**Hand-over after the visit: radio-controlled building-block lunar rover**

The customer sells building sets to children of eight and over. His space range has static sets only, and shops ask for one that drives. He wants a six-wheeled lunar rover that the child builds from bricks and then steers by radio. It should look the part, with solar wings, a camera mast, a dish and an arm, all posed by hand and staying where they are put. He plans 50,000 sets a year.

**What it must do**
- Drive on hard indoor floors at 0.12 m/s or more, and turn on the spot.
- Run for half an hour on a charge. His safety file covers toys with one 3.7 V lithium cell that draw 2.6 W on average.
- Survive a child who holds a wheel, or pushes the rover along by hand.
- Let the child reuse the powered part in models of his own.

**Limits**
- In any pose it fits a shelf space 250 mm long, 220 mm wide and 180 mm high.
- 500 g at most, ready to drive.
- Dry rooms only; no sand or water.
- EN 71-1 and EN 62115.

**What it must fit**
- The common brick system: 8 mm pitch, plates 3.2 mm and bricks 9.6 mm high, studs 4.8 mm, pin holes 4.9 mm, cross axles 4.8 mm, bars 3.2 mm.
- His stock 2.4 GHz handset and his USB micro-B charging cable. Both are packed by him and are not ours to design. The rover should charge while it stands on its wheels.

**Cost**
He can pay 16 dollars a set ex works, without handset and cable. He accepts a larger one-off outlay if that keeps the set cheap, since he will use the bricks in other sets too.

## Design

## What a turn on the spot asks of a wheel

Turning on the spot is the hardest duty, because the tyres scrub sideways. A side can't ask for more than its tyres grip. At 500 g and a friction of 1.0, that is 4.9 N / 2 × 18 mm = 44 N mm. With about 80% left after the gears and dry axles of the legs, each side of the drive must give 55 N mm.

At 0.12 m/s a wheel of 18 mm radius turns at 64 rpm. The other loads come from hands: a held wheel, and an axle pressed home with 50 to 65 N, or 110 N from a rough hand.

## Layout

| Question | Chosen | Alternative | Why it loses |
|---|---|---|---|
| Steering | Two sides at different speeds | Steered front wheels | Needs a steering actuator and linkage, and can't turn on the spot |
| Driven wheels | Four corners | All six | Two more gear trains, and more scrub |
| Motors | One a side | One a wheel | Two more motors and drivers, against the 16 dollars |
| Legs | Fixed at two points | Rocking | Drive torque would lift a loose leg; the floor is flat |
| Reduction | Spur gears | Worm | A worm locks when the child pushes the rover |

The powered part is a closed brick of 16 x 6 studs, 28.8 mm high. It has 96 studs on top, pin holes along its sides and four cross sockets, so it also serves other builds. A 160 x 64 mm deck presses onto it and carries the hull.

The outputs lie 41.7 mm above the floor. A wheel directly on them would be over 83 mm across, so each corner leg takes the drive down through three equal 16-tooth gears, 16 mm apart. The middle wheels roll free, with their axles 3.5 mm higher than the driven ones. On a flat floor all the weight therefore stays on driven tyres.

## From 13,000 rpm to a walking pace

A brushed size 130 motor gives about 0.7 mN m continuously, and would stall at about 3.7. Seven greased meshes at 94% leave 65%. The ratio must be at least 55 / (0.7 × 0.65) = 121. With the cell down at 3.3 V, the loaded motor still turns at about 9,100 rpm, so 0.12 m/s allows at most 143.

Steps of 10:30, 10:30, 10:36 and 10:40 give 129.6. That yields 59 N mm rated a side, and 152 N mm at the driver's 1 A limit, where the motor gives 1.8 mN m. The loaded speed is about 0.15 m/s, or 0.13 m/s at 3.3 V.

The motors lie across the case. Behind each output the frame would bend under the axle push, so cross ribs in both case halves stand between the two gear frames, below and above the outputs.

## When a child holds a wheel

One blocked wheel could take the whole 152 N mm. Each output gear is therefore a slip clutch: two springy leaves press into a notched shaft and let go at about 115 N mm. If both wheels of a side are blocked, each gets only 76 N mm and the motor stalls. The controller then cuts it.

## Joints posed by hand

| Joint | Asks | Holds |
|---|---|---|
| Larger wing, two clips on 3.2 mm bars | 0.45 N × 36 mm = 16 N mm | about 46 N mm |
| Arm, link on a pin's snap end | about 1 N mm | about 4 N mm |
| Camera bar, dish, lever aerials | small | friction, to be tested |

The clips' mouths are 3.0 mm, so each jaw opens only 0.1 mm as the bar goes in.

## Pieces, materials and tools

At 50,000 sets, with many copies in each, moulding is the only process that can come near the price. The cost aim also sets three other choices. Both sides use the same mount, frame and cover. One pinion serves motor and centre shaft. One brick mould runs in several colours.

| Family | Material | Process | What it asks of the shape |
|---|---|---|---|
| Bricks, plates, tiles | ABS | Injection moulding | 1.5 mm walls, 0.6° draft, gate on a stud or in a foot groove |
| Side-stud bricks, clips, connectors | ABS | Moulding with slides or side cores | Studded faces without draft |
| Case, gearbox walls | ABS | Injection moulding | 1.6 and 1.2 mm walls |
| Gears, axles, pins, output shafts | Acetal | Injection moulding | Gate scars sunk in grooves, or clear of mating faces |
| Tyres | TPE | Injection moulding | Four tread segments; stripped warm off the core |
| Boards | FR4, 1.2 mm | Bought to drawing | Routed outline |

Studs overlap their seats by 0.02 mm on the diameter. A thumb presses that home, but the tools must hold these faces to 0.005 mm. This is where the tool money goes.

Bought parts are motors, steel gear pins of 1.5 mm, knurled centre shafts, tapping screws, switch, charging socket, plugs, foam tape, and a protected 400 mAh cell.

## Cell, boards and leads

The cell stands on edge in a walled bay between the motors, with 1 mm or more to swell. The receiver lies at the rear. Its switch and lamp face the floor, and can be reached without removing bricks. The lever stands 1.9 mm out of the case, and four feet of 2.3 mm keep it off the table while bricks are pressed on.

The charging socket looks out of the left side, above the leg, so the rover charges on its wheels. It is off while plugged in. The leads run under the roof, through slots in the cell's bay and over the rear motor, to keyed plugs. Walls round the gears keep the leads out of the teeth and most of the grease off the boards.

## Putting it together, and opening it again

In the factory:
1. Screw the receiver into the lower case.
2. Build each gearbox on its motor mount, push the two together and lower them in.
3. Stick in the cell, fit the charge board to the lid, and plug in the leads.
4. Close the case with six screws from below.

The child presses on the deck and builds the hull and end walls. Then come the side frames with their legs and wheels, each held by two long pins, and last the mast and wings. To change the cell, pull off the side frames and deck and undo the six screws. Unplug the cell, lay the front motor's leads aside and pull it off its tape; the gearboxes stay shut.

## Check against the brief

| Target | Verdict |
|---|---|
| 0.12 m/s | Met by calculation: 0.13 m/s at full load and 3.3 V |
| Turn on the spot | To be tested: 55 N mm asked with the weight shared evenly, 59 rated. With the larger wing level and the other up, a side carries about 0.2 N more: 2.65 N × 18 mm / 0.8 = 60 N mm. The ratio must then rise to at least 132, unless the rover weighs 490 g or less |
| Half an hour | To be tested: 0.4 Ah × 3.7 V / 2.6 W = 0.57 h, but 0.48 h in constant turning |
| One 3.7 V cell, 2.6 W | Cell met. Power to be tested: 2 × 0.055 N m × 8.3 rad/s / (0.65 × 0.45) = 3.1 W in constant turning. If the average in play passes 2.6 W, the controller must limit the motors' power |
| Held wheel, pushing | To be tested: clutches at about 115 N mm |
| Powered part reusable | Met: 96 studs, 19 pin holes and four cross sockets |
| 250 x 220 x 180 mm in any pose | Met: 226 long with the arm stretched, and just under 249 if the two rear struts are folded straight out as well; 192 wide with wings level, 155 high with cameras tipped |
| 500 g | Estimated at 410 to 450 g; to be weighed |
| Poses stay put | Wings and arm met by estimate when new; their grip after months of creep, and the rest, to be tested |
| Brick system, handset, cable | Brick sizes and micro-B socket met; radio pairing to be tested |
| Charging on its wheels | Met for a plug body of up to 10.6 x 8.5 mm, which just clears the leg; the customer's cable is to be checked |
| EN 71-1, EN 62115 | To be tested; the cell is behind screws |
| Dry rooms | Met, with no seals |
| 16 dollars | Not costed: prices for mouldings, bought parts and assembly must be gathered before release; shared tools, like gearboxes and two brushed motors serve it |

Weak spots I accept:
- Torque in a turn has only 7% in hand, and none at 500 g with only the larger wing level, so a grippier floor will heat the motors. This one stays open until the heat test below.
- The middle wheels don't touch a flat floor.
- Posts, mast, cameras and rear struts sit on single studs or bars, and a hand can twist them.
- Only gear drag holds the rover on a slope.
- The child can't change the cell without tools.

The cell lies between the motors, so the controller must also cut a motor that doesn't stall but whose current stays above that at its rated 0.7 mN m. That isn't in the design yet, which stops only a stalled motor. A heat test has yet to set the time allowed, and I won't release the rover until that test is passed. The cut-off would interrupt long turns on grippy floors; the customer has still to be asked whether he can take that.

design.py (build123d, millimetres) builds the pieces and their assembly, and ends with product, the parts list, where each made piece names the folder of its shop programs. Its other words: bodies: what moves as one, the first standing still; joins: how the copies of a body hold; joints: a tree, each at 0 in the pose drawn; couples: gears, screws, belts and cables; rolls: how it runs on the floor; cables: drawn only; order: each copy with the way it comes from, and how far; show: about six seconds of the product at work; along: threaded on before the wire is fixed; yearly: how many are made in a year; spec: the ratings, loads, sizes and flows of such a product; drives: what moves each axis. Part 1 of 3:

FILE: design.py
"""Brick-built remote-controlled lunar rover. +x is the front (the mast end), +y the rover's left."""

import math
from collections import defaultdict
from contextlib import contextmanager
from functools import cache

from build123d import *


# The common brick system: studs
PITCH, PLATE, BRICK = 8, 3.2, 9.6
TALL = 5 * PLATE  # side-stud bricks: two rows of the grid
GAP = 0.1  # outer faces stand inside the grid
WALL, ROOF = 1.5, 1.2
STUD_D, STUD_H, STUD_BORE = 4.8, 1.7, 3
GRIP = 0.02  # interference of studs, axles and bars in closed seats, on the diameter: a thumb presses them home; brick tools hold these faces to 0.005
SPRUNG_GRIP = 0.06  # of bars in clips and slit hubs
SEAT = 2  # depth to which a stud's seat is parallel
TUBE_D = PITCH * math.sqrt(2) - STUD_D
TUBE_BORE = 4.3  # 4.8 would leave a wall that doesn't fill
PIN_CORE = 1.3  # keeps the pins under plates and tiles from sinking the top
GROOVE = 0.3  # round the foot of a tile
LEAD_IN = 0.25
DRAFT = 0.6
LEAN = math.tan(math.radians(DRAFT))
ROUND_R = PITCH / 2 - GAP
FOOT_R, FOOT_H = 3.4, 1.8  # narrow foot of round bricks and cones
COLUMN_R, CONE_TOP_R = 2.95, 2.85
SLOPE_LOW, SLOPE_HIGH, SHALLOW_SLOPE = 2.2, 2 * PLATE, (2.6, 4.8)
GRILLE_LOW, GRILLE_HIGH, GRILLE_ROOF, SLOT_W = 3.5, 7.4, 2.1, 1.4
FLANGE = 1.6  # of the bracket

# The common brick system: pin holes, cross axles, bars and clips
BEAM_T, BEAM_W = PITCH - 2 * GAP, 7.4
HOLE_D, COUNTERBORE_D, COUNTERBORE_H = 4.9, 6.2, 0.8
LAND = 2.95  # half the parallel length of a hole
AXLE_D, AXLE_ARM = 4.8, 1.8
HEAD_R, HEAD_H = 3, 0.7  # stop of an axle
PIN_D, PIN_BORE, PIN_SLIT, SLIT_ROOT = 4.86, 3, 1, 1.3
COLLAR_R, COLLAR_L = 2.9, 2 * COUNTERBORE_H  # a pin's collar lies in the counterbores of two pieces
JAW_R, LIP_R, SWELL_R = 2.3, 2.7, 2.49  # a pin's lips snap in with 17 N and out with 24; its swells hold 4 N mm, and the arm asks 1
PIN_RIB, RIB_GRIP = 0.6, 0.04  # four thin ribs grip the eye next to a long pin's collar
GATE_FLAT = 2.6  # on a pin's collar: the gate's scar clears the counterbore
EYE_R, SLEEVE_R, SLEEVE_L, FLUTE = 3.8, 3.55, 12, 2
KNEE = 135  # the angle connector
BAR_D, BAR_LAND = 3.2, 2.5  # a seat grips its bar only over this length, at its floor
CLIP_R, CLIP_W, CLIP_MOUTH, CLIP_NECK = 2.8, 3.8, 3, 3.2  # the jaws open 0.1 each, at 40 MPa or less
HINGE_R, HINGE_W, HINGE_GRIP = 3.3, 4.8, 0.08  # the wings' stouter clips: two hold 46 N mm at friction 0.3, and the larger wing asks 16
CLIP_Z, CLIP_TILE_Z = 2, 6.4  # the bar's axis above the underside of a plate, of a tile
CHEEK_R, CHEEK_GAP = 2.4, CLIP_W + 2 * GAP
HOLDER_R, HOLDER_L, HOLDER_DEPTH = 2.65, 11, 6
RING_R, RING_Z, NOZZLE_L = 3.5, 2.8, 2.4

# Running gear
TYRE_R, TYRE_W, TYRE_BLOCKS, TREAD, TYRE_STRETCH = 18, 16.2, 18, 1.1, 0.25
RIM_W, RIM_OUTER_R, RIM_INNER_R, RIM_RIDGE_R, RIM_WEB, RIM_BEAD = 13.4, 9.3, 10.6, 11.8, 9.2, 2.5
RIM_HUB_R, RIM_HUB_L, RIM_SPOKES = 4, 15.2, 8
RIM_COLLAR = 0.8  # the hub stands proud on the inner side, and keeps the tyre 1 off the leg
LEG_TEETH, LEG_MODULE, LEG_FACE = 16, 1, 3.7
MESH = LEG_TEETH * LEG_MODULE  # top shaft to idler, idler to wheel
OUTPUT_X, PIVOT_X, RISE = 6 * PITCH, 3 * PITCH, 1.2  # the side beam lies RISE above the top shafts
LINK_TILT = math.degrees(math.atan(RISE / (OUTPUT_X - PIVOT_X)))
OUTPUT_Z = TYRE_R + 2 * MESH * math.sin(math.radians(180 - KNEE + LINK_TILT))
BEAM_Z = OUTPUT_Z + RISE
GEAR_Y, LEG_Y = 28, 36
WHEEL_Y = LEG_Y + PITCH / 2 + RIM_COLLAR

# Drive unit: 16 x 6 studs, three bricks high, split on the plane of its shafts
CASE_STUDS = 16, 6
CASE_UP, CASE_DOWN = 1.5 * BRICK + RISE, 1.5 * BRICK - RISE
CASE_WALL, CASE_CORNER = 1.6, 0.6
CASE_Y = CASE_STUDS[1] * PITCH / 2 - GAP
CASE_HOLES = 9  # pin holes along the top of each side
SOCKET_WALL, CATCH_R, CATCH_W, CORING = 0.95, 2.75, 1.15, 2  # each pin hole is a blind socket, with a window behind its land for the pin's lips
CATCH_Y = CASE_Y - BEAM_T / 2 - LAND
FLOOR_RIB, ROOF_RIB = (47.2, 1, 3), (51.2, 1.2, 9.4)  # x, width and height of the cross ribs, which back the gear frames below and above each output while an axle is pressed home
CASE_FOOT, CASE_FOOT_AT = (8, 1.2, 2.3), (58, 17.7)  # four feet keep switch and lamp off the table while bricks are pressed on
SCREW_D, SCREW_PILOT, SCREW_CLEAR, SCREW_HEAD_D, SCREW_HEAD_H = 2.2, 1.7, 2.4, 4.2, 1.8
CASE_SCREW_L, BOARD_SCREW_L, SCREW_SEAT, SPIGOT_H, BOSS_R, WELL_R = 16, 5, 10.8, 2, 2.2, 3.4
CORNER_SCREW, MIDDLE_SCREW = (60.5, 12.8), (-15.6, 11)
CORNER_SCREWS = [(i * CORNER_SCREW[0], j * CORNER_SCREW[1]) for i in (1, -1) for j in (1, -1)]
MIDDLE_SCREWS = [(i * MIDDLE_SCREW[0], i * MIDDLE_SCREW[1]) for i in (1, -1)]
CELL_SIZE, CELL_BOARD, CELL_BOARD_T, TAPE_W, TAPE_T = (20, 31.5, 8), 4.5, 3.6, 4, 1
CELL_BAY, CELL_BAY_TOP = (33, 9.6), 13.7  # the cell stands on its edge between the motors, with room to swell

# Gearbox, one to a side. Seen from outside: x along the drive unit, y up from the outputs, z out from the unit's middle
MODULE, PINION_TEETH, CLUSTER_TEETH, CENTRE_TEETH, TRANSFER_TEETH, OUTPUT_TEETH = 0.5, 10, 30, 36, 24, 40
SHIFT, BACKLASH, PRESSURE = 0.3, 0.1, 20  # in modules, and degrees
RATIO = (CLUSTER_TEETH / PINION_TEETH) ** 2 * CENTRE_TEETH * OUTPUT_TEETH / PINION_TEETH**2
EFFICIENCY = 0.65  # seven greased meshes
CENTRE_RISE, TRANSFER_DIPS, MOTOR_RISE = 0.3, (10, 8), 29  # mm, and degrees: the train runs between the upper and the lower sockets
FACE, CLUSTER_BOSS, PINION_L, HUB_R, TRANSFER_FACE, TRANSFER_L = 1.7, 0.3, 2.8, 2, 2.3, 2.9
CLUSTER_L, CLUSTER_STEP = CLUSTER_BOSS + FACE + PINION_L, 2.3  # the second cluster lies that much further in
GATE_GROOVE_W, GATE_GROOVE = 1.2, 0.3  # across a gear's thrust face: it holds grease, and sinks the gate's scar
SHEET, END_PLAY, CHAMFER = 1.2, 0.1, 0.3  # the gearbox's walls, and the lead-in of its holes and pegs
COVER_Z = 20.8  # inner faces of cover and frame, and the two steps of the motor mount
FRAME_Z = COVER_Z - TRANSFER_L - 2 * END_PLAY - SHEET
PLATFORM_Z = FRAME_Z - CLUSTER_L - 2 * END_PLAY
FLOOR_Z, MOTOR_Z, TRANSFER_Z = PLATFORM_Z - CLUSTER_STEP, PLATFORM_Z - SHEET, COVER_Z - END_PLAY - TRANSFER_L / 2
FRAME_X, FRAME_FOOT, FRAME_TOP, FRAME_EAR, FRAME_GATE_X = 62, -11.45, 5.35, (44, 13.85), 19
MOUNT_X, MOUNT_TOP, MOUNT_CORNER, MOUNT_RIM, MOUNT_STEP, MOTOR_POCKET = (-38.3, 11.7), 13.6, 6.65, 14.1, -15.6, 2.5
POST_R, PEG_D, PEG_GRIP = 1.6, 2, 0.04
SLOT_PLAY = 0.4  # the first post of each set stands in a round hole; the other holes are oblong, for the scatter of shrinkage
MOUNT_POSTS = [(-7.5, -9.4), (7.5, -9.4), (-35.9, 2.6)]
FRAME_POSTS = [(i * x, y) for i in (1, -1) for x, y in ((13.3, -9.3), (26.7, 3.3), (59.2, -8.4))]
GEAR_PIN_D, GEAR_PIN_LONG, GEAR_PIN_MIDDLE, GEAR_PIN_SHORT = 1.5, 12, 8, 6  # ISO 2338
GEAR_PIN_END, GEAR_PIN_SLIP, GEAR_PLAY, PIN_BOSS_R = COVER_Z + 1, 0.05, 0.1, 1.7
SHAFT_D, KNURL_GRIP, CENTRE_SHAFT_L = 2, 0.04, 14  # of the motor's shaft and the centre shaft
JOURNAL_R, STUB_R, JOURNAL_PLAY, BUSH_R = 3.5, 1.75, 0.075, 4.8  # an output's two bearings are 12.5 apart
STUB_END, STUB_LAND, STUB_ROOT, JOURNAL_START, SOCKET_FLOOR = 8.2, 11.5, 14.2, 15.6, 16
CAM_R, CAM_NOTCHES, CLUTCH_LIFT, CLUTCH_LEAF, CLUTCH_R = 4.2, 12, 0.27, 1, 8.2  # each output slips at about 115 N mm, with 45 MPa in its leaves and 31 in its teeth
MOTOR_D, MOTOR_FLATS, MOTOR_L, MOTOR_CAP = 20.1, 15.1, 25, 5  # size 130
MOTOR_SHAFT_L, MOTOR_BOSS_D, MOTOR_BOSS_H, MOTOR_TAIL, MOTOR_TAB, MOTOR_TAB_PITCH, MOTOR_PLAY = 6, 6.1, 1.6, 1.5, 2, 6, 0.05

# Circuit boards and leads
BOARD_T = 1.2
BOARD_X, BOARD_Z, BOARD_ENDS, BOARD_W, BOARD_NOTCH = -50.7, -7.6, (-11.2, 13.7), 31.6, (-7.35, 9.5)  # the receiver, and places on it:
BOARD_SCREWS, BOARD_RESTS = [(-8.7, 3.5), (10.5, -12.9)], [(10.6, 14.2), (-2, -13.6), (-9, -7)]
SWITCH_AT, LAMP_AT, AERIAL_AT, LINK_PLUG_AT = (-1.6, 12.8), (6.2, 12.9), (-5.8, -13.2), (-4.3, 7.4)
CELL_PLUG_AT, MOTOR_PLUGS_AT = (10.6, 11.4), [(11.6, 4.4), (11.6, -5.4)]
CELL_PLUG, MOTOR_PLUG, CHARGE_PLUG = (4.5, 5.9, 8), (3.2, 4.25, 5.7), (3.2, 5.5, 5.7)  # JST PH and Molex PicoBlade, mated
CELL_PINS, BLADE_PINS = (2, 0.75, 0.55), (1.25, 0.5, -0.45)  # their pitch and hole, and how far the body stands off the pins
CHARGE_SIZE, CHARGE_OVERHANG, CHARGE_LEGS = (7.5, 5, 2.6), 0.7, ((2.5, -1.35), (3.5, 1.35))  # USB micro-B
CHARGE_X, CHARGE_Y, CHARGE_Z = -33.8, 21.4, RISE + PITCH + CHARGE_SIZE[2] / 2 + BOARD_T  # the charge board hangs face down at the left wall; places on it:
CHARGE_CORNERS = [(-5.8, 0), (-5.8, -6.2), (2.2, -6.2), (2.2, -19.4), (16.2, -19.4), (16.2, -5.5), (9.5, -5.5), (9.5, 0)]
CHARGE_AT, CHARGE_LAMP_AT, CHARGE_PLUG_AT, CHARGE_SCREW, CHARGE_PEG, CHARGE_REST = (0, -2.8), (7.7, -1.3), (12.4, -16.5), (10.2, -9.4), (4.7, -16.9), (-0.8, -5.2)
CHARGE_RECESS, CHARGE_WINDOW, LAMP_WINDOW, CHARGE_LAMP_WINDOW = (11.2, 8.9, 0.7), (7.7, 2.9), 3.4, 2  # room for a plug of 10.6 x 8.5
WIRE_D, WIRE_PITCH, WIRE_BEND, WIRE_Z = 0.9, 1.1, 2.8, 13.05  # the leads run between the motors and the roof
CELL_LANE, MOTOR_LANES = 1.3, {-1: -0.9, 1: -3.1}  # y of the first lead of each pair

# Power switch, to its data sheet
SLIDE_SWITCH_L = 8.6  # body length along the travel
SLIDE_SWITCH_W = 4.4  # body width
SLIDE_SWITCH_H = 4.5  # body height, along the lever
SLIDE_SWITCH_TURN = 0  # 0: lever up from the board, 90: lever level with the board
SLIDE_SWITCH_MID = 2.25  # height of the body's middle above the board
SLIDE_SWITCH_LEVER = 3  # how far the lever stands out
SLIDE_SWITCH_LEVER_X = 2  # lever size along the travel
SLIDE_SWITCH_LEVER_Y = 1.5  # lever size across
SLIDE_SWITCH_TRAVEL = 2  # travel from one position to the next
SLIDE_SWITCH_WAYS = 2  # positions
SLIDE_SWITCH_PINS = [[-2, 0], [0, 0], [2, 0]]  # pins' places on the board, x and y
SLIDE_SWITCH_PEGS = [-4.1, 4.1]  # x of the frame's solder legs, if it has them
SLIDE_SWITCH_PIN = 0.6  # pin width

# Hull: heights are counted in plates from the underside of the deck
DECK_Z = OUTPUT_Z + CASE_UP
WALL_X, WALL_Y, LEDGE_X = 68, 28, 76  # middles of the end walls, side walls and ledges
FACE_X = WALL_X + PITCH / 2 - GAP  # outer faces of the end walls
HINGE_LEVEL, RIM_LEVEL = 5, 6
HINGE_Y = WALL_Y + PITCH
WING_STUDS, WING_ROWS, WING_TILT = 18, {1: 6, -1: 8}, {1: 11, -1: 4.5}  # by side: 1 left, -1 right
WING_RANGE = {1: (-55, 86), -1: (-55, 86)}  # from level
WING_GAPS = (-28, 2), (52, 3)  # x and row of the aerials and cones
AERIAL_R, AERIAL_L, DOME_R, DOME_H, DOME_SLOT = 0.9, 15.3, 3.7, 5.8, 2
AERIAL_Z, AERIAL_HUB_R, AERIAL_GRIP, TRUNNION_R, TRUNNION_L = 3.7, 1.9, 0.05, 0.6, 0.7  # the lever's hub is pinched in the dome's slot
AERIAL_SWING = 84  # either way, down to the tiles
POST_Y, PILLAR_Y, ROD_L = 24, -12, 64
BAY_SLOPE = 56, 16
DRUM_X, STRUT_Y, STRUT_LEAN, STRUT_REACH, STRUT_FOOT_L, STRUT_BAR_L, STRUT_CLIP = -80, 12, 70, 19, 12.5, 19, 15.5

# Mast and arm
MAST_X, MAST_R, MAST_SLEEVE_L, MAST_NECKS = 60, 3.8, 7.2, (1.2, 0.8)  # necks: where the core shows
HEAD_BAR, HEAD_W, HEAD_CHEEK = 6.6, 12.8, 2.2
CAMERA_BAR_L, CAMERA_STOP, CAMERAS_Y = 54, 19.5, (-23, -12, 13, 24)
DISH_R, DISH_H, DISH_LIP, DISH_WALL, DISH_HUB = 16, 9.2, 1.8, 1.3, 5.5
DISH_LAND, DISH_SLIT = 1.3, (1.2, 2.6)  # the hub is slit, and grips the feed only at its springy end
MOUNT_FRONT, MOUNT_REAR, MOUNT_SEAT, FEED_L = 9, 7.4, 5.5, 26.5
STUB_L = BRICK  # stud connector, from its seat to its eye
ARM_Y, ARM_L, ARM_DROOP, PROBE_DROP = -8, 24, 21, 7.6
SHOULDER_RANGE = -95, 63  # from the front wall to the gold box; below -32 the probe is under the floor's level

UP = Align.CENTER, Align.CENTER, Align.MIN
DOWN = Align.CENTER, Align.CENTER, Align.MAX
ALONG_Y = 90, 0, 0


# ---------------------------------------------------------------- features that many pieces share


def span(studs):
    return studs * PITCH - 2 * GAP


def turned(*profile):
    """A solid of revolution about z, from (radius, z) corners."""
    with BuildPart() as solid:
        with BuildSketch(Plane.XZ):
            Polygon(*profile, align=None)
        revolve(axis=Axis.Z)
    return solid.part


def lying(*profile):
    """A solid of revolution about x, from (x, radius) corners; both ends close on the axis."""
    with BuildPart() as solid:
        with BuildSketch():
            Polygon((profile[0][0], 0), *profile, (profile[-1][0], 0), align=None)
        revolve(axis=Axis.X)
    return solid.part


@cache
def stud(hollow=False):
    r, bore = (STUD_D + GRIP) / 2, STUD_BORE / 2 if hollow else 0
    return turned((bore, 0), (r, 0), (r, STUD_H - LEAD_IN), (r - LEAD_IN, STUD_H), (bore, STUD_H))


def room(a, b, depth):
    """The hollow under an a x b piece: walls and tubes (pins, if one stud wide) touch each stud from three sides."""
    with BuildPart() as hollow:
        with BuildSketch():
            Rectangle(span(a) - 2 * WALL, span(b) - 2 * WALL)
            if b > 1:
                with GridLocations(PITCH, PITCH, a - 1, b - 1):
                    Circle(TUBE_D / 2, mode=Mode.SUBTRACT)
                    Circle(TUBE_BORE / 2)
            elif a > 1:
                with GridLocations(PITCH, PITCH, a - 1, 1):
                    Circle((PITCH - STUD_D) / 2, mode=Mode.SUBTRACT)
                    if depth > BRICK - 2 * ROOF:  # webs tie a brick's pins to its walls
                        Rectangle(ROOF, PITCH, mode=Mode.SUBTRACT)
                    elif depth < PLATE:
                        Circle(PIN_CORE / 2)
        extrude(amount=SEAT)
        if depth > SEAT + 0.01:
            extrude(hollow.faces().group_by(Axis.Z)[-1], depth - SEAT, taper=DRAFT)
    return hollow.part


def studded(a, b, height):
    """A plate or brick."""
    with BuildPart() as piece:
        with BuildSketch():
            Rectangle(span(a), span(b))
        extrude(amount=height, taper=DRAFT)
        add(room(a, b, height - ROOF), mode=Mode.SUBTRACT)
        with Locations((0, 0, height)), GridLocations(PITCH, PITCH, a, b):
            add(stud())
    return piece.part


def back_groove(a):  # sinks the gate's scar where no stud stands highest
    """A groove along the foot of a piece's +y wall, a studs long."""
    with BuildPart() as groove:
        with Locations((0, span(1) / 2, 0)):
            Box(span(a), 2 * GROOVE, GROOVE, align=UP)
    return groove.part


def grooved(a, b, height):
    """A block with a groove round its foot, in which the gate's scar is sunk."""
    with BuildPart() as block:
        Box(span(a) - 2 * GROOVE, span(b) - 2 * GROOVE, GROOVE, align=UP)
        with BuildSketch(Plane.XY.offset(GROOVE)):
            Rectangle(span(a), span(b))
        extrude(amount=height - GROOVE, taper=DRAFT)
    return block.part


def tile(a, b, jumper=False):
    """A smooth plate; a jumper has one stud in the middle."""
    with BuildPart() as piece:
        add(grooved(a, b, PLATE))
        add(room(a, b, SEAT), mode=Mode.SUBTRACT)
        if jumper:
            with Locations((0, 0, PLATE)):
                add(stud(hollow=True))
    return piece.part


def side_studded(a, height, side_studs, top_studs=True):
    """A brick with studs on its -y face, which a slide forms without draft."""
    with BuildPart() as piece:
        with BuildSketch():
            with Locations((0, -0.5)):
                Rectangle(span(a), span(1) + 1)
        extrude(amount=height, taper=DRAFT)
        split(bisect_by=Plane.XZ.offset(span(1) / 2), keep=Keep.BOTTOM)
        add(room(a, 1, height - ROOF), mode=Mode.SUBTRACT)
        with Locations(Plane.XZ.offset(span(1) / 2)), Locations(*side_studs):
            add(stud(hollow=True))
        if top_studs:
            with Locations((0, 0, height)), GridLocations(PITCH, PITCH, a, 1):
                add(stud())
        else:
            add(back_groove(a), mode=Mode.SUBTRACT)
    return piece.part


def incline(length, low, high, way):
    """The plane that rises from low to high over that length, along the horizontal direction way."""
    return Plane((0, 0, (low + high) / 2), z_dir=Vector(0, 0, length) - Vector(*way) * (high - low))


def room_under(a, b, ceiling):
    with BuildPart() as hollow:
        add(room(a, b, SLOPE_HIGH))
        split(bisect_by=ceiling, keep=Keep.BOTTOM)
    return hollow.part


def wedge(a, b, top, roof):
    with BuildPart() as piece:
        add(grooved(a, b, BRICK))
        split(bisect_by=top, keep=Keep.BOTTOM)
        add(room_under(a, b, top.offset(-roof)), mode=Mode.SUBTRACT)
    return piece.part


def cross(d, arm):
    with BuildSketch() as section:
        Rectangle(d + 1, arm)
        Rectangle(arm, d + 1)
        Circle(d / 2, mode=Mode.INTERSECT)
    return section.sketch


def cross_hole(low, high):
    """A seat for a cross axle along z: it grips near z = 0 and widens toward both mouths."""
    tight, wide = cross(AXLE_D - GRIP, AXLE_ARM), cross(AXLE_D + 0.2, AXLE_ARM + 0.25)
    with BuildPart() as hole:
        extrude(tight, LAND, both=True)
        for land, mouth in ((LAND, high), (-LAND, low)):
            loft([Pos(0, 0, land) * tight.face(), Pos(0, 0, mouth) * wide.face()], ruled=True)
    return hole.part


def cross_socket(start, end):
    """A seat for a cross axle along x, with a lead-in at its end."""
    tight, wide = cross(AXLE_D - GRIP, AXLE_ARM), cross(AXLE_D + 0.3, AXLE_ARM + 0.4)
    with BuildPart() as hole:
        extrude(Plane.YZ.offset(start) * tight, end - start - 0.5)
        loft([Plane.YZ.offset(end - 0.5) * tight.face(), Plane.YZ.offset(end) * wide.face()], ruled=True)
    return hole.part


def flutes(start, end, corner):
    """Four square notches along x, whose inner corners lie that far off both centre planes."""
    with BuildPart() as notches:
        with BuildSketch(Plane.YZ.offset(start)):
            with GridLocations(2 * corner + 4, 2 * corner + 4, 2, 2):
                Rectangle(4, 4)
        extrude(amount=end - start)
    return notches.part


@cache
def pin_hole():
    r, rim, face = HOLE_D / 2, COUNTERBORE_D / 2, BEAM_T / 2
    step = face - COUNTERBORE_H
    half = [(r, LAND), (r + step - LAND, step), (rim, step), (rim + 0.05, face), (0, face)]
    return turned(*half, *[(x, -z) for x, z in reversed(half)])


def barrel(r, length):
    """A cylinder about z with draft to both sides of z = 0."""
    end = r - LEAN * length / 2
    return turned((0, -length / 2), (end, -length / 2), (r, 0), (end, length / 2), (0, length / 2))


def clip_mouth(r=CLIP_R, grip=SPRUNG_GRIP):
    """The seat of a bar at the origin, and its way in from +x."""
    with BuildSketch() as section:
        Circle((BAR_D - grip) / 2)
        lip = [(0, CLIP_MOUTH / 2), (1.3, CLIP_MOUTH / 2), (1.9, CLIP_MOUTH / 2 + 0.15), (1.9, r), (r + 1, r)]
        Polygon(*[(x, -y) for x, y in lip], *reversed(lip), align=None)
    return section.sketch


def clip_section(neck, r=CLIP_R, grip=SPRUNG_GRIP):
    """Two jaws round a bar at the origin, open toward +x, on a neck that reaches back that far."""
    with BuildSketch() as section:
        Circle(r)
        Rectangle(neck, CLIP_NECK, align=(Align.MAX, Align.CENTER))
        add(clip_mouth(r, grip), mode=Mode.SUBTRACT)
    return section.sketch


def teeth(count, module, shift=0):
    """An involute spur gear's outline, with a tooth on +x."""
    pressure, pitch = math.radians(PRESSURE), module * count / 2
    base, root = pitch * math.cos(pressure), pitch - module * (1.25 - shift)
    tip, start = pitch + module * (shift + (0.9 if shift > 0 else 1)), max(base, root)
    involute = lambda angle: math.tan(angle) - angle
    half = lambda r: (math.pi / 2 + 2 * shift * math.tan(pressure) - BACKLASH) / count + involute(pressure) - involute(math.acos(base / max(r, base)))
    point = lambda r, k, side: (r * math.cos(a := 2 * math.pi * k / count + side * half(r)), r * math.sin(a))
    edges = []
    for k in range(count):
        for side in (-1, 1):
            edges.append(Edge.make_three_point_arc(*(point(r, k, side) for r in (start, (start + tip) / 2, tip))))
            if start > root:
                edges.append(Edge.make_line(point(root, k, side), point(start, k, side)))
        edges += [Edge.make_line(point(tip, k, -1), point(tip, k, 1)), Edge.make_line(point(root, k, 1), point(root, k + 1, -1))]
    with BuildSketch() as outline:
        add(Face(Wire(edges)))
    return outline.sketch


# ---------------------------------------------------------------- plates, bricks and tiles


@cache
def make_plate_1x1():
    return studded(1, 1, PLATE)


@cache
def make_plate_1x2():
    return studded(2, 1, PLATE)


@cache
def make_plate_1x4():
    return studded(4, 1, PLATE)


@cache
def make_plate_2x2():
    return studded(2, 2, PLATE)


@cache
def make_plate_2x3():
    return studded(3, 2, PLATE)


@cache
def make_plate_2x4():
    return studded(4, 2, PLATE)


@cache
def make_plate_2x6():
    return studded(6, 2, PLATE)


@cache
def make_plate_2x8():
    return studded(8, 2, PLATE)


@cache
def make_plate_4x6():
    return studded(6, 4, PLATE)


@cache
def make_plate_4x8():
    return studded(8, 4, PLATE)


@cache
def make_brick_1x1():
    return studded(1, 1, BRICK)


@cache
def make_brick_1x2():
    return studded(2, 1, BRICK)


@cache
def make_brick_1x4():
    return studded(4, 1, BRICK)


@cache
def make_brick_2x2():
    return studded(2, 2, BRICK)


@cache
def make_tile_1x1():
    return tile(1, 1)


@cache
def make_tile_1x2():
    return tile(2, 1)


@cache
def make_tile_1x3():
    return tile(3, 1)


@cache
def make_tile_1x4():
    return tile(4, 1)


@cache
def make_tile_1x6():
    return tile(6, 1)


@cache
def make_tile_1x8():
    return tile(8, 1)


@cache
def make_tile_2x2():
    return tile(2, 2)


@cache
def make_tile_2x3():
    return tile(3, 2)


@cache
def make_tile_2x4():
    return tile(4, 2)


@cache
def make_jumper_1x2():
    return tile(2, 1, jumper=True)


@cache
def make_jumper_2x2():
    return tile(2, 2, jumper=True)


# (x, z) of the studs on the -y face, and the height of each side-stud brick
SIDE_STUDS = {
    "wall brick 1x2": ([(x, z) for x in (-PITCH / 2, PITCH / 2) for z in (PITCH / 2, TALL - PITCH / 2)], TALL),
    "lens brick 1x2": ([(0, PITCH / 2), (-PITCH / 2, TALL - PITCH / 2), (PITCH / 2, TALL - PITCH / 2)], TALL),
    "wall brick 1x1": ([(0, PITCH / 2), (0, TALL - PITCH / 2)], TALL),
    "panel brick 1x2": ([(-PITCH / 2, PITCH / 2), (PITCH / 2, PITCH / 2)], BRICK),
    "cap brick 1x2": ([(-PITCH / 2, BRICK - PITCH / 2), (PITCH / 2, BRICK - PITCH / 2)], BRICK),
}


@cache
def make_wall_brick_1x2():
    spots, height = SIDE_STUDS["wall brick 1x2"]
    return side_studded(2, height, spots)


@cache
def make_lens_brick_1x2():
    spots, height = SIDE_STUDS["lens brick 1x2"]
    return side_studded(2, height, spots)


@cache
def make_wall_brick_1x1():
    spots, height = SIDE_STUDS["wall brick 1x1"]
    return side_studded(1, height, spots)


@cache
def make_panel_brick_1x2():
    spots, height = SIDE_STUDS["panel brick 1x2"]
    return side_studded(2, height, spots)


@cache
def make_cap_brick_1x2():
    spots, height = SIDE_STUDS["cap brick 1x2"]
    return side_studded(2, height, spots, top_studs=False)


@cache
def make_bracket_1x2():
    """A plate with a studded flange that hangs down its -y side."""
    face = PITCH / 2 + FLANGE
    with BuildPart() as piece:
        with BuildSketch():
            with Locations((0, -FLANGE)):
                Rectangle(span(2), span(1) + 2 * FLANGE)
        extrude(amount=PLATE, taper=DRAFT)
        with BuildSketch(Plane.YX):
            with Locations((-face, 0)):
                Rectangle(2 * FLANGE, span(2))
        extrude(amount=span(1) - PLATE, taper=DRAFT)
        split(bisect_by=Plane.XZ.offset(face), keep=Keep.BOTTOM)
        add(room(2, 1, SEAT), mode=Mode.SUBTRACT)
        with GridLocations(PITCH, PITCH, 2, 1):
            with Locations((0, 0, PLATE), Location((0, -face, PLATE - PITCH / 2), ALONG_Y)):
                add(stud(hollow=True))
    return piece.part


@cache
def make_arch_tile():
    """A 1 x 1 tile, half round toward +x."""
    foot, body, seat = (ROUND_R - GROOVE, 0, GROOVE, 0), (ROUND_R, GROOVE, PLATE, DRAFT), (STUD_D / 2, 0, SEAT, 0)
    with BuildPart() as piece:
        for (r, low, high, taper), mode in ((foot, Mode.ADD), (body, Mode.ADD), (seat, Mode.SUBTRACT)):
            with BuildSketch(Plane.XY.offset(low)):
                Circle(r)
                Rectangle(r, 2 * r, align=(Align.MAX, Align.CENTER))
            extrude(amount=high - low, taper=taper, mode=mode)
    return piece.part


@cache
def make_slope_1x1():
    return wedge(1, 1, incline(span(1), SLOPE_LOW, SLOPE_HIGH, (0, 1, 0)), ROOF)


@cache
def make_slope_1x2():
    return wedge(2, 1, incline(span(1), *SHALLOW_SLOPE, (0, 1, 0)), ROOF)


@cache
def make_grille_slope_1x2():
    top = incline(span(2), GRILLE_LOW, GRILLE_HIGH, (1, 0, 0))
    with BuildPart() as slots:
        with GridLocations(1, 2.2 * SLOT_W, 1, 2):
            Box(span(2) - 2 * WALL, SLOT_W * 1.2, BRICK, align=UP)
        split(bisect_by=top.offset(ROOF - GRILLE_ROOF), keep=Keep.TOP)
    with BuildPart() as piece:
        add(wedge(2, 1, top, GRILLE_ROOF))
        add(slots.part, mode=Mode.SUBTRACT)
    return piece.part


@cache
def make_curved_slope_2x2():
    """It rises toward +x, where it has two vent slots."""
    end, low, middle = span(2) / 2, 2.7, 5.3
    with BuildPart() as piece:
        add(grooved(2, 2, BRICK))
        with BuildSketch(Plane.XZ):
            with BuildLine():
                ThreePointArc((-end, low), (0, middle), (end, SLOPE_HIGH))
                Polyline((end, SLOPE_HIGH), (end, TALL), (-end, TALL), (-end, low))
            make_face()
        extrude(amount=PITCH, both=True, mode=Mode.SUBTRACT)
        add(room_under(2, 2, incline(span(2), 1.7, 4.1, (1, 0, 0))), mode=Mode.SUBTRACT)
        with Locations((end - 2, 0, middle), (end - 2 - 2 * SLOT_W, 0, middle - 0.2)):
            Box(SLOT_W, span(2) - 2 * WALL, PLATE, align=UP, mode=Mode.SUBTRACT)
    return piece.part


# ---------------------------------------------------------------- round pieces


def round_piece(outside, inside=(), top_stud=True):
    """A 1 x 1 round piece: its outer corners from the foot up, and its hollow's corners above the stud's seat."""
    hollow = [(STUD_D / 2, 0), (STUD_D / 2, SEAT), *inside]
    height = outside[-1][1]
    with BuildPart() as piece:
        add(turned(*outside, (0, height), (0, hollow[-1][1]), *reversed(hollow)))
        if top_stud:
            with Locations((0, 0, height)):
                add(stud(hollow=True))
    return piece.part


@cache
def make_round_plate():
    return round_piece([(ROUND_R, 0), (ROUND_R - LEAN * PLATE, PLATE)])


@cache
def make_round_tile():
    return round_piece([(ROUND_R - GROOVE, 0), (ROUND_R - GROOVE, GROOVE), (ROUND_R, GROOVE), (ROUND_R - LEAN * PLATE, PLATE)], top_stud=False)


@cache
def make_knob():
    """A cap whose hollow peg stands in a hollow stud."""
    r, depth, core = (STUD_BORE + GRIP) / 2, STUD_H - GAP, PIN_CORE / 2
    return turned((0, SEAT), (core - 0.05, SEAT), (core, -depth), (r - LEAD_IN, -depth), (r, LEAD_IN - depth), (r, 0), (ROUND_R, 0), (ROUND_R - LEAN * PLATE, PLATE - LEAD_IN), (ROUND_R - LEAD_IN, PLATE), (0, PLATE))


@cache
def make_nozzle():
    with BuildPart() as piece:
        add(turned((RING_R - 0.9, 0), (RING_R, 0), (RING_R - LEAN * NOZZLE_L, NOZZLE_L), (STUD_BORE / 2, NOZZLE_L), (STUD_BORE / 2, NOZZLE_L - 0.4), (RING_R - 1, NOZZLE_L - 1)))
        with Locations((0, 0, NOZZLE_L)):
            add(stud(hollow=True))
    return piece.part


@cache
def make_round_brick():
    return round_piece([(FOOT_R, 0), (FOOT_R, FOOT_H), (ROUND_R, FOOT_H), (ROUND_R - LEAN * BRICK, BRICK)], [(STUD_D / 2 - 0.1, BRICK - ROOF)])


@cache
def make_cone():
    return round_piece([(FOOT_R, 0), (FOOT_R, FOOT_H), (ROUND_R, FOOT_H), (ROUND_R, FOOT_H + 0.8), (CONE_TOP_R, BRICK)], [(BAR_D / 2, BRICK - ROOF)])


@cache
def make_post():
    height, bore = PLATE + BRICK, COLUMN_R - 1.3
    outside = [(ROUND_R, 0), (ROUND_R - LEAN * PLATE, PLATE), (COLUMN_R + LEAN * BRICK, PLATE), (COLUMN_R, height)]
    return round_piece(outside, [(bore + 0.15, SEAT), (bore, height - ROOF)])


def drum_shell(height):
    r = span(2) / 2
    inside = [(0, height - ROOF), *([(r - WALL - LEAN * height, height - ROOF)] if height > PLATE else []), (r - WALL, SEAT), (r - WALL, 0)]
    return turned((r, 0), (r, SEAT), (r - LEAN * (height - SEAT), height), (0, height), *inside)


@cache
def make_round_brick_2x2():
    """Its wall is notched for the four studs under it; one stud on top takes the lid."""
    top, slant = BRICK - ROOF, LEAN * BRICK
    with BuildPart() as piece:
        add(drum_shell(BRICK))
        add(turned((TUBE_BORE / 2, 0), (TUBE_D / 2, 0), (TUBE_D / 2, SEAT), (TUBE_D / 2 + slant, top), (TUBE_BORE / 2 - slant, top)))
        with PolarLocations(PITCH / math.sqrt(2), 4, start_angle=45):
            Cylinder(STUD_D / 2, SEAT, align=UP, mode=Mode.SUBTRACT)
            Box(PITCH / 2, 4.1, SEAT, align=(Align.MIN, Align.CENTER, Align.MIN), mode=Mode.SUBTRACT)
        with Locations((0, 0, BRICK)):
            add(stud())
    return piece.part


@cache
def make_round_tile_2x2():
    with BuildPart() as piece:
        add(drum_shell(PLATE))
        add(turned((STUD_D / 2, 0), (STUD_D / 2 + ROOF, 0), (STUD_D / 2 + ROOF, SEAT), (STUD_D / 2, SEAT)))
        add(turned((span(2) / 2 - GROOVE, 0), (PITCH, 0), (PITCH, GROOVE), (span(2) / 2 - GROOVE, GROOVE)), mode=Mode.SUBTRACT)
    return piece.part


@cache
def make_aerial_base():
    """A dome, slit along x down to the stud's seat. The lever comes up from below, with its trunnions in two grooves, and the stud shuts it in."""
    with BuildPart() as piece:
        with BuildSketch(Plane.XZ):
            with BuildLine():
                Polyline((0, DOME_H), (0, SEAT), (STUD_D / 2, SEAT), (STUD_D / 2, 0), (DOME_R, 0), (DOME_R, DOME_H - DOME_R))
                RadiusArc((DOME_R, DOME_H - DOME_R), (0, DOME_H), -DOME_R)
            make_face()
        revolve(axis=Axis.Z)
        with Locations((0, 0, SEAT)):
            Box(PITCH, DOME_SLOT, DOME_H, align=UP, mode=Mode.SUBTRACT)
        with BuildSketch(Plane.XZ):
            with Locations((0, AERIAL_Z / 2)):
                SlotCenterToCenter(AERIAL_Z, 2 * TRUNNION_R + GAP, rotation=90)
        extrude(amount=DOME_SLOT / 2 + TRUNNION_L + GAP, both=True, mode=Mode.SUBTRACT)
    return piece.part


@cache
def make_aerial():
    """A lever along x, on a hub with two trunnions."""
    hub = DOME_SLOT + AERIAL_GRIP
    with BuildPart() as piece:
        Cylinder(AERIAL_HUB_R, hub)
        chamfer(piece.edges().filter_by(GeomType.CIRCLE), LEAD_IN)
        Cylinder(TRUNNION_R, hub + 2 * TRUNNION_L)
        with BuildSketch():
            with BuildLine():
                Polyline((AERIAL_L, 0), (0, 0), (0, AERIAL_R), (AERIAL_L - AERIAL_R, AERIAL_R))
                RadiusArc((AERIAL_L - AERIAL_R, AERIAL_R), (AERIAL_L, 0), AERIAL_R)
            make_face()
        revolve(axis=Axis.X)
    return piece.part


@cache
def make_side_rod():
    """A whip aerial: a stud, and a flange that blends into a tapering rod."""
    r, flange, neck = (STUD_D + GRIP) / 2, 0.6, (3.6, BAR_D / 2)
    with BuildPart() as piece:
        with BuildSketch():
            with BuildLine():
                Polyline(neck, (ROD_L - 0.5, 1.3), (ROD_L, 0.8), (ROD_L, 0), (-STUD_H, 0), (-STUD_H, r - LEAD_IN), (LEAD_IN - STUD_H, r), (0, r), (0, RING_R), (flange, RING_R))
                RadiusArc((flange, RING_R), neck, -3.5)
            make_face()
        revolve(axis=Axis.X)
        add(lying((-STUD_H, 1.4), (flange, 1.3)), mode=Mode.SUBTRACT)
    return piece.part


# ---------------------------------------------------------------- clips, handles and bars


@cache
def make_clip_plate():
    with BuildPart() as piece:
        add(studded(1, 1, PLATE))
        add(back_groove(1), rotation=(0, 0, 90), mode=Mode.SUBTRACT)
        with BuildSketch(Plane.XZ):
            with Locations((PITCH, CLIP_Z)):
                add(clip_section(CLIP_R, HINGE_R, HINGE_GRIP))
            with Locations((span(1) / 2 - 1, 0)):
                Rectangle(PITCH / 2 - 0.8, PLATE, align=Align.MIN)
        extrude(amount=HINGE_W / 2, both=True)
    return piece.part


@cache
def make_clip_tile():
    with BuildPart() as piece:
        add(tile(1, 1))
        with BuildSketch(Plane.XZ):
            with Locations(Location((0, CLIP_TILE_Z), 90)):
                add(clip_section(CLIP_R))
            with Locations((0, PLATE)):
                Rectangle(2 * CLIP_R - 0.8, 1.5, align=(Align.CENTER, Align.MIN))
        extrude(amount=CLIP_W / 2, both=True)
    return piece.part


def handle_plate(a, gap):
    """A plate with a bar across its +x end, between two cheeks."""
    end, bar = span(a) / 2, a * PITCH / 2 + PITCH / 2
    with BuildPart() as handle:
        with BuildSketch(Plane.XZ):
            with Locations((bar, CLIP_Z)):
                Circle(CHEEK_R)
            with Locations((end - 1, 0)):
                Rectangle(bar - end + 1, PLATE, align=Align.MIN)
        extrude(amount=span(1) / 2 - GAP, both=True)
        Box(4 * PITCH, gap, 2 * PITCH, mode=Mode.SUBTRACT)
        with Locations((bar, 0, CLIP_Z)):
            Cylinder(BAR_D / 2, gap, rotation=ALONG_Y)
    with BuildPart() as piece:
        add(studded(a, 1, PLATE))
        add(handle.part)
    return piece.part


@cache
def make_handle_plate_1x1():
    return handle_plate(1, CHEEK_GAP)


@cache
def make_handle_plate_1x2():
    return handle_plate(2, HINGE_W + 2 * GAP)


@cache
def make_ring_plate():
    """A 1 x 1 plate with a fluted tube along y beside it, which takes a stud at each end."""
    end, waist = span(1) / 2, span(1) / 2 - SEAT
    with BuildPart() as tube:
        add(lying((-end, RING_R), (end, RING_R)))
        add(flutes(GAP - waist, waist - GAP, FLUTE), mode=Mode.SUBTRACT)
    with BuildPart() as piece:
        add(studded(1, 1, PLATE))
        add(back_groove(1), rotation=(0, 0, 90), mode=Mode.SUBTRACT)
        with Locations((span(1) / 2 - 1, 0, 0)):
            Box(PITCH / 2, CLIP_W, PLATE, align=(Align.MIN, Align.CENTER, Align.MIN))
        with Locations(Location((PITCH, 0, RING_Z), (0, 0, 90))):
            add(tube.part)
            add(lying((-end, STUD_D / 2), (-waist, STUD_D / 2), (-waist, BAR_D / 2), (waist, BAR_D / 2), (waist, STUD_D / 2), (end, STUD_D / 2)), mode=Mode.SUBTRACT)
    return piece.part


@cache
def make_clip_holder():
    """A clip on a tube that takes a bar."""
    with BuildPart() as piece:
        extrude(clip_section(CLIP_NECK + 1), CLIP_W / 2, both=True)
        add(lying((-HOLDER_L, HOLDER_R), (-CLIP_NECK - 0.6, HOLDER_R), (-CLIP_NECK, HOLDER_R - 0.6)))
        add(bar_seat(-HOLDER_L, HOLDER_DEPTH), mode=Mode.SUBTRACT)
    return piece.part


def bar_seat(mouth, depth):
    """A seat for a bar along x, that deep from its mouth (negative: toward -x). It guides the bar, and grips it at the floor."""
    guide, tight, land = (BAR_D + GRIP) / 2, (BAR_D - GRIP) / 2, abs(depth) - BAR_LAND
    profile = (0, guide + LEAD_IN), (LEAD_IN, guide), (land - LEAD_IN, guide), (land, tight), (abs(depth), tight)
    return lying(*[(mouth + math.copysign(x, depth), r) for x, r in profile])


@cache
def make_clip_bar():
    shoulder, r = HOLDER_L - STRUT_REACH, BAR_D / 2
    end = shoulder - HOLDER_DEPTH + 0.5
    with BuildPart() as piece:
        extrude(clip_section(CLIP_NECK + 1), CLIP_W / 2, both=True)
        add(lying((end, r - LEAD_IN), (end + LEAD_IN, r), (shoulder, r), (shoulder, r + 0.25), (-CLIP_NECK, r + 0.25)))
    return piece.part


@cache
def make_strut_foot():
    """A handle at the origin, on a tube along +x that takes a bar."""
    yoke, width = 4.2, CHEEK_GAP + 2.6
    with BuildPart() as piece:
        with BuildSketch(Plane.XZ):
            Circle(HOLDER_R - GAP)
            Rectangle(yoke + 2, 2 * (HOLDER_R - GAP), align=(Align.MIN, Align.CENTER))
        extrude(amount=width / 2, both=True)
        Box(2 * yoke, CHEEK_GAP, PITCH, mode=Mode.SUBTRACT)
        Cylinder(BAR_D / 2, CHEEK_GAP, rotation=ALONG_Y)
        add(lying((yoke + 1, HOLDER_R), (STRUT_FOOT_L, HOLDER_R)))
        add(bar_seat(STRUT_FOOT_L, -HOLDER_DEPTH), mode=Mode.SUBTRACT)
    return piece.part


@cache
def make_strut_bar():
    r = BAR_D / 2
    return lying((0, r - LEAD_IN), (LEAD_IN, r), (STRUT_BAR_L - LEAD_IN, r), (STRUT_BAR_L, r - LEAD_IN))


# ---------------------------------------------------------------- mast


def ringed(length, r, grooves):
    """A sleeve along x with shallow rings."""
    rings = [corner for x in grooves for corner in ((x - 0.35, r), (x, r - 0.3), (x + 0.35, r))]
    return lying((0, r - 0.2), (0.2, r), *rings, (length - 0.2, r), (length, r - 0.2))


@cache
def make_mast_socket():
    """A stud's seat at x = 0, a cross axle's at the other end."""
    with BuildPart() as piece:
        add(ringed(2 * PITCH, MAST_R, (3.4, 7.6, 12)))
        add(lying((0, STUD_D / 2), (SEAT, STUD_D / 2), (PITCH - WALL, STUD_D / 2 - 0.1)), mode=Mode.SUBTRACT)
        add(cross_socket(PITCH, 2 * PITCH), mode=Mode.SUBTRACT)
    return piece.part


@cache
def make_mast_sleeve():
    with BuildPart() as piece:
        add(ringed(MAST_SLEEVE_L, SLEEVE_R, (2.5, MAST_SLEEVE_L - 2.5)))
        add(cross_socket(0, MAST_SLEEVE_L), mode=Mode.SUBTRACT)
    return piece.part


@cache
def make_mast_bush():
    flange, r = 1.2, SLEEVE_R - 0.15
    with BuildPart() as piece:
        add(lying((0, MAST_R), (flange, MAST_R), (flange, r), (BEAM_T - flange, r), (BEAM_T - flange, MAST_R), (BEAM_T, MAST_R)))
        add(flutes(flange, BEAM_T - flange, FLUTE), mode=Mode.SUBTRACT)
        add(cross_socket(0, BEAM_T), mode=Mode.SUBTRACT)
    return piece.part


@cache
def make_dish_mount():
    with BuildPart() as piece:
        add(barrel(SLEEVE_R, BEAM_T))
        add(lying((-MOUNT_REAR, 2.3), (0, 2.3), (0, HOLDER_R), (MOUNT_FRONT, HOLDER_R)))
        add(cross_hole(-BEAM_T / 2, BEAM_T / 2), mode=Mode.SUBTRACT)
        add(bar_seat(MOUNT_FRONT, -MOUNT_SEAT), mode=Mode.SUBTRACT)
        add(lying((-MOUNT_REAR, 1.3), (-SLEEVE_R, 1.2)), mode=Mode.SUBTRACT)
    return piece.part


def dish_bore():
    """Clear of the feed, but for a land at the hub's end."""
    tight, clear, land = (BAR_D - SPRUNG_GRIP) / 2, BAR_D / 2 + GAP, DISH_HUB - LEAD_IN - DISH_LAND
    return turned((0, 0), (clear + 0.05, 0), (clear, land - 0.4), (tight, land), (tight, DISH_HUB - LEAD_IN), (0, DISH_HUB - LEAD_IN))

@cache
def make_dish():
    bore, back, shoulder = (BAR_D - SPRUNG_GRIP) / 2, 1.2, DISH_H - DISH_LIP
    hub, inner = bore + 1.3, DISH_R - DISH_WALL
    with BuildPart() as piece:
        with BuildSketch(Plane.XZ):
            with BuildLine():
                Polyline((hub, back + DISH_WALL), (hub - 0.2, DISH_HUB), (bore + LEAD_IN, DISH_HUB), (bore, DISH_HUB - LEAD_IN), (0, DISH_HUB - LEAD_IN), (0, 0), (hub, 0), (hub, back))
                RadiusArc((hub, back), (DISH_R, shoulder), -1.3 * DISH_R)
                Polyline((DISH_R, shoulder), (DISH_R - 0.05, DISH_H), (inner + 0.1, DISH_H), (inner, shoulder + 0.5))
                RadiusArc((inner, shoulder + 0.5), (hub, back + DISH_WALL), 1.3 * DISH_R - DISH_WALL)
            make_face()
        revolve(axis=Axis.Z)
        add(dish_bore(), mode=Mode.SUBTRACT)
        with Locations((0, 0, DISH_HUB)):
            Box(2 * hub + GAP, *DISH_SLIT, align=DOWN, mode=Mode.SUBTRACT)
    return piece.part


@cache
def make_feed():
    """A bar with a collar, and a hollow horn at its tip."""
    r, collar, horn = BAR_D / 2, MOUNT_SEAT + DISH_HUB + 2 * GAP, FEED_L - 1.4
    with BuildPart() as piece:
        add(lying((0, r - LEAD_IN), (LEAD_IN, r), (collar, r), (collar, 2.5), (collar + 1.4, 2.5), (collar + 2.4, r), (horn - 1, r - 0.2), (horn, 2.2), (FEED_L, 2.2)))
        add(lying((horn, 1.2), (FEED_L, 1.3)), mode=Mode.SUBTRACT)
    return piece.part


@cache
def make_mast_head():
    """x points up from its seat: a stud, a cross barrel and two cheeks, into which the camera bar snaps."""
    r, barrel_r = (STUD_D + GRIP) / 2, 2.1
    with BuildPart() as piece:
        with BuildSketch(Plane.XZ):
            with Locations(((barrel_r + HEAD_BAR) / 2, 0)):
                SlotCenterToCenter(HEAD_BAR - barrel_r, 2 * CLIP_R)
            with Locations((HEAD_BAR, 0)):
                add(clip_mouth(), mode=Mode.SUBTRACT)
                SlotOverall(2 * (HEAD_BAR - 2 * barrel_r - 2 * GAP), 1.5, mode=Mode.SUBTRACT)  # lengthens the jaws
        extrude(amount=HEAD_W / 2, both=True)
        Box(4 * HEAD_BAR, HEAD_W - 2 * HEAD_CHEEK, PITCH, mode=Mode.SUBTRACT)
        with Locations((barrel_r + GAP, 0, 0)):
            Cylinder(barrel_r, HEAD_W - HEAD_CHEEK, rotation=ALONG_Y)
        add(lying((-STUD_H, r - LEAD_IN), (LEAD_IN - STUD_H, r), (0, r), (0, 3.2), (1.4, 3.2)))
        add(lying((-STUD_H, 1.3), (1.8, 1.2)), mode=Mode.SUBTRACT)
        with Locations((barrel_r + GAP, 0, 0)), PolarLocations(0, 2, start_angle=90):
            add(lying((2.8, 0.9), (HEAD_W / 2, 1)), mode=Mode.SUBTRACT)
    return piece.part


@cache
def make_camera_bar():
    """Its thicker middle lies between the cheeks of the mast's head."""
    r, end = BAR_D / 2, CAMERA_BAR_L / 2
    collar = lambda x, half, radius: [(x - half, r), (x - half, radius), (x + half, radius), (x + half, r)]
    return lying((-end, r - LEAD_IN), (LEAD_IN - end, r), *collar(0, HEAD_W / 2 - HEAD_CHEEK - GAP, r + 0.5), *collar(CAMERA_STOP, 0.7, 2.4), (end - LEAD_IN, r), (end, r - LEAD_IN))


# ---------------------------------------------------------------- beams, connectors, axles and pins


def beam(holes):
    face, depth, r = BEAM_T / 2, 0.6, BEAM_W / 2 - GAP
    with BuildPart() as hollows:  # between the holes
        with BuildSketch(Plane.XY.offset(face)):
            Rectangle((holes - 1) * PITCH, BEAM_W - 2)
        extrude(amount=-depth, taper=5)
        with GridLocations(PITCH, PITCH, holes, 1):
            add(turned((0, face - depth), (r + 0.05, face - depth), (r, face), (0, face)), mode=Mode.SUBTRACT)
        mirror(about=Plane.XY)
    with BuildPart() as piece:
        with BuildSketch():
            SlotCenterToCenter((holes - 1) * PITCH, BEAM_W)
        extrude(amount=BEAM_T / 2, both=True, taper=DRAFT)
        add(hollows.part, mode=Mode.SUBTRACT)
        with GridLocations(PITCH, PITCH, holes, 1):
            add(pin_hole(), mode=Mode.SUBTRACT)
    return piece.part


@cache
def make_beam_3():
    return beam(3)


@cache
def make_beam_7():
    return beam(7)


@cache
def make_spacer():
    with BuildPart() as piece:
        add(barrel(BEAM_W / 2, BEAM_T))
        add(pin_hole(), mode=Mode.SUBTRACT)
    return piece.part


@cache
def make_half_spacer():
    with BuildPart() as piece:
        add(barrel(BEAM_W / 2, BEAM_T / 2))
        Cylinder(HOLE_D / 2, BEAM_T, mode=Mode.SUBTRACT)
    return piece.part


def connector(stub_angle=None):
    """An eye about z, with a fluted sleeve for a cross axle along +x, and a cross stub at that angle."""
    end, collar = SLEEVE_L - GAP / 2, MESH - SLEEVE_L - GAP / 2
    with BuildPart() as sleeve:
        add(lying((0, SLEEVE_R), (end - 0.2, SLEEVE_R), (end, SLEEVE_R - 0.2)))
        add(flutes(EYE_R + 0.4, end, FLUTE), mode=Mode.SUBTRACT)
        add(cross_socket(SLEEVE_L - PITCH + GAP, end), mode=Mode.SUBTRACT)
    with BuildPart() as piece:
        add(barrel(EYE_R, BEAM_T))
        add(sleeve.part)
        if stub_angle:
            add([axle(SLEEVE_L - 2 * GAP), lying((0, SLEEVE_R), (collar, SLEEVE_R))], rotation=(0, 0, stub_angle))
        add(pin_hole(), mode=Mode.SUBTRACT)
    return piece.part


@cache
def make_end_connector():
    return connector()


@cache
def make_straight_connector():
    return connector(180)


@cache
def make_angle_connector():
    return connector(KNEE)


@cache
def make_stud_connector():
    """An eye on a sleeve that sits on a stud."""
    with BuildPart() as piece:
        add(barrel(EYE_R, BEAM_T))
        add(lying((0, SLEEVE_R), (STUB_L, SLEEVE_R)))
        add(lying((EYE_R, STUD_D / 2 - 0.1), (STUB_L - SEAT, STUD_D / 2), (STUB_L, STUD_D / 2)), mode=Mode.SUBTRACT)
        add(pin_hole(), mode=Mode.SUBTRACT)
    return piece.part


@cache
def make_cross_block():
    """Two eyes at right angles, one pitch apart."""
    with BuildPart() as piece:
        add(barrel(EYE_R, BEAM_T))
        with BuildSketch():
            Rectangle(PITCH, 2 * SLEEVE_R - 0.4, align=(Align.MIN, Align.CENTER))
        extrude(amount=SLEEVE_R - 0.2, both=True, taper=DRAFT)
        with Locations(Location((PITCH, 0, 0), ALONG_Y)):
            Cylinder(EYE_R, BEAM_T)
        with Locations(Location(), Location((PITCH, 0, 0), ALONG_Y)):
            add(pin_hole(), mode=Mode.SUBTRACT)
    return piece.part


def axle(length, head=False):
    r, tip = AXLE_D / 2, 0.5
    with BuildPart() as piece:
        add(lying(*([(0, r)] if head else [(0, r - tip), (tip, r)]), (length - tip, r), (length, r - tip)))
        add(flutes(0, length, AXLE_ARM / 2), mode=Mode.SUBTRACT)
        if head:
            add(lying((0, HEAD_R), (HEAD_H, HEAD_R)))
    return piece.part


@cache
def make_axle_2():
    return axle(span(2) - 2 * GAP)


@cache
def make_axle_4():
    return axle(span(4))


@cache
def make_axle_6():
    return axle(span(6))


@cache
def make_stop_axle_2():
    return axle(span(2), head=True)


@cache
def make_stop_axle_3():
    return axle(span(3) - GAP, head=True)


def pin_end():
    """One module of a pin, from x = 0: two jaws, whose swells press on the land of a pin hole and whose lips snap behind it."""
    r, tip, catch = PIN_D / 2, PITCH - GAP, PITCH / 2 + LAND
    with BuildPart() as end:
        add(lying((0, r), (tip - 0.5, r), (tip, r - 0.3)))
        with GridLocations(1, 2 * (SWELL_R - JAW_R), 1, 2):
            add(lying((PITCH / 2, JAW_R - 0.15), (PITCH / 2 + 0.6, JAW_R), (catch - GAP, JAW_R)))
        with GridLocations(1, 2 * (LIP_R - JAW_R), 1, 2):
            add(lying((catch, JAW_R - 0.32), (catch + 0.32, JAW_R), (tip - 0.5, JAW_R), (tip, JAW_R - 0.35)))
        with Locations((SLIT_ROOT, 0, 0)):
            Box(PITCH, PIN_SLIT, PITCH, align=(Align.MIN, Align.CENTER, Align.CENTER), mode=Mode.SUBTRACT)
    return end.part


def snap_pin(shank=0, second_end=True):
    """A hollow pin with its collar at x = 0 and a snap end toward -x. Toward +x it has a ribbed shank of that length, and a second snap end."""
    r, start, end = PIN_D / 2, GAP - PITCH, shank + (PITCH - GAP) * second_end
    with BuildPart() as piece:
        add(lying((-COLLAR_L / 2, COLLAR_R), (COLLAR_L / 2, COLLAR_R)))
        split(bisect_by=Plane.ZX.offset(GATE_FLAT), keep=Keep.BOTTOM)
        add(pin_end(), rotation=(0, 0, 180))
        if shank:
            add(lying((0, r), (shank, r)) if second_end else lying((0, r), (shank - LEAD_IN, r), (shank, r - LEAD_IN)))
            extrude(Plane.YZ * cross(HOLE_D + RIB_GRIP, PIN_RIB), shank - COLLAR_L / 2)
        if second_end:
            with Locations((shank, 0, 0)):
                add(pin_end())
        add(lying((start, PIN_BORE / 2 + GAP / 2), ((start + end) / 2, PIN_BORE / 2 - GAP / 2), (end, PIN_BORE / 2 + GAP / 2)), mode=Mode.SUBTRACT)
    return piece.part


@cache
def make_short_pin():
    return snap_pin()


@cache
def make_long_pin():
    return snap_pin(PITCH)


@cache
def make_arm_pin():
    """Its shank goes through an eye and a half spacer."""
    return snap_pin(1.5 * PITCH - GAP, second_end=False)


@cache
def make_probe():
    """The arm's tip: a flared nozzle along x, on a hollow pin along y."""
    rear, front, r, top = -5, 7.5, PIN_D / 2, PROBE_DROP + BEAM_T / 2
    seat, tight = PROBE_DROP - BEAM_T / 2, (HOLE_D + GRIP) / 2
    band = (seat, tight), (PROBE_DROP - LAND + BAR_LAND, tight), (PROBE_DROP, r)  # the pin grips only next to its flange
    with BuildPart() as piece:
        add(lying((rear, 3.2), (rear + 1.6, 3.2), (rear + 2.2, 2.6), (3, 2.6), (front - 1.4, 3.8), (front, 3.8)))
        add(lying((0, 2.2), (seat - 1, 2.2), (seat - 1, 3.5), (seat, 3.5), *band, (top - 0.3, r), (top, r - 0.3)), rotation=(0, 0, 90))
        add(lying((rear, 1.6), (0, 1.2), (3, 1.3), (front, 2.7)), mode=Mode.SUBTRACT)
        add(lying((seat - 1, 1.3), (top, PIN_BORE / 2)), rotation=(0, 0, 90), mode=Mode.SUBTRACT)
    return piece.part


# ---------------------------------------------------------------- wheels and leg gears


@cache
def make_gear_16():
    ring, eye, circle = 5.7, 1.3, 4.3
    with BuildPart() as piece:
        extrude(teeth(LEG_TEETH, LEG_MODULE), LEG_FACE / 2, both=True)
        with BuildSketch(Plane.XY.offset(LEG_FACE / 2), Plane.XY.offset(-LEG_FACE / 2)):  # the web lies back, except round its holes
            Circle(ring)
            with PolarLocations(circle, 4, start_angle=45):
                Circle(eye + 0.8, mode=Mode.SUBTRACT)
        extrude(amount=1, both=True, mode=Mode.SUBTRACT)
        add(barrel(3.3, BEAM_T))
        with PolarLocations(circle, 4, start_angle=45):
            add(turned((0, -BEAM_T), (eye + 0.2, -BEAM_T), (eye, 0), (eye + 0.2, BEAM_T), (0, BEAM_T)), mode=Mode.SUBTRACT)
        add(cross_hole(-BEAM_T / 2, BEAM_T / 2), mode=Mode.SUBTRACT)
    return piece.part
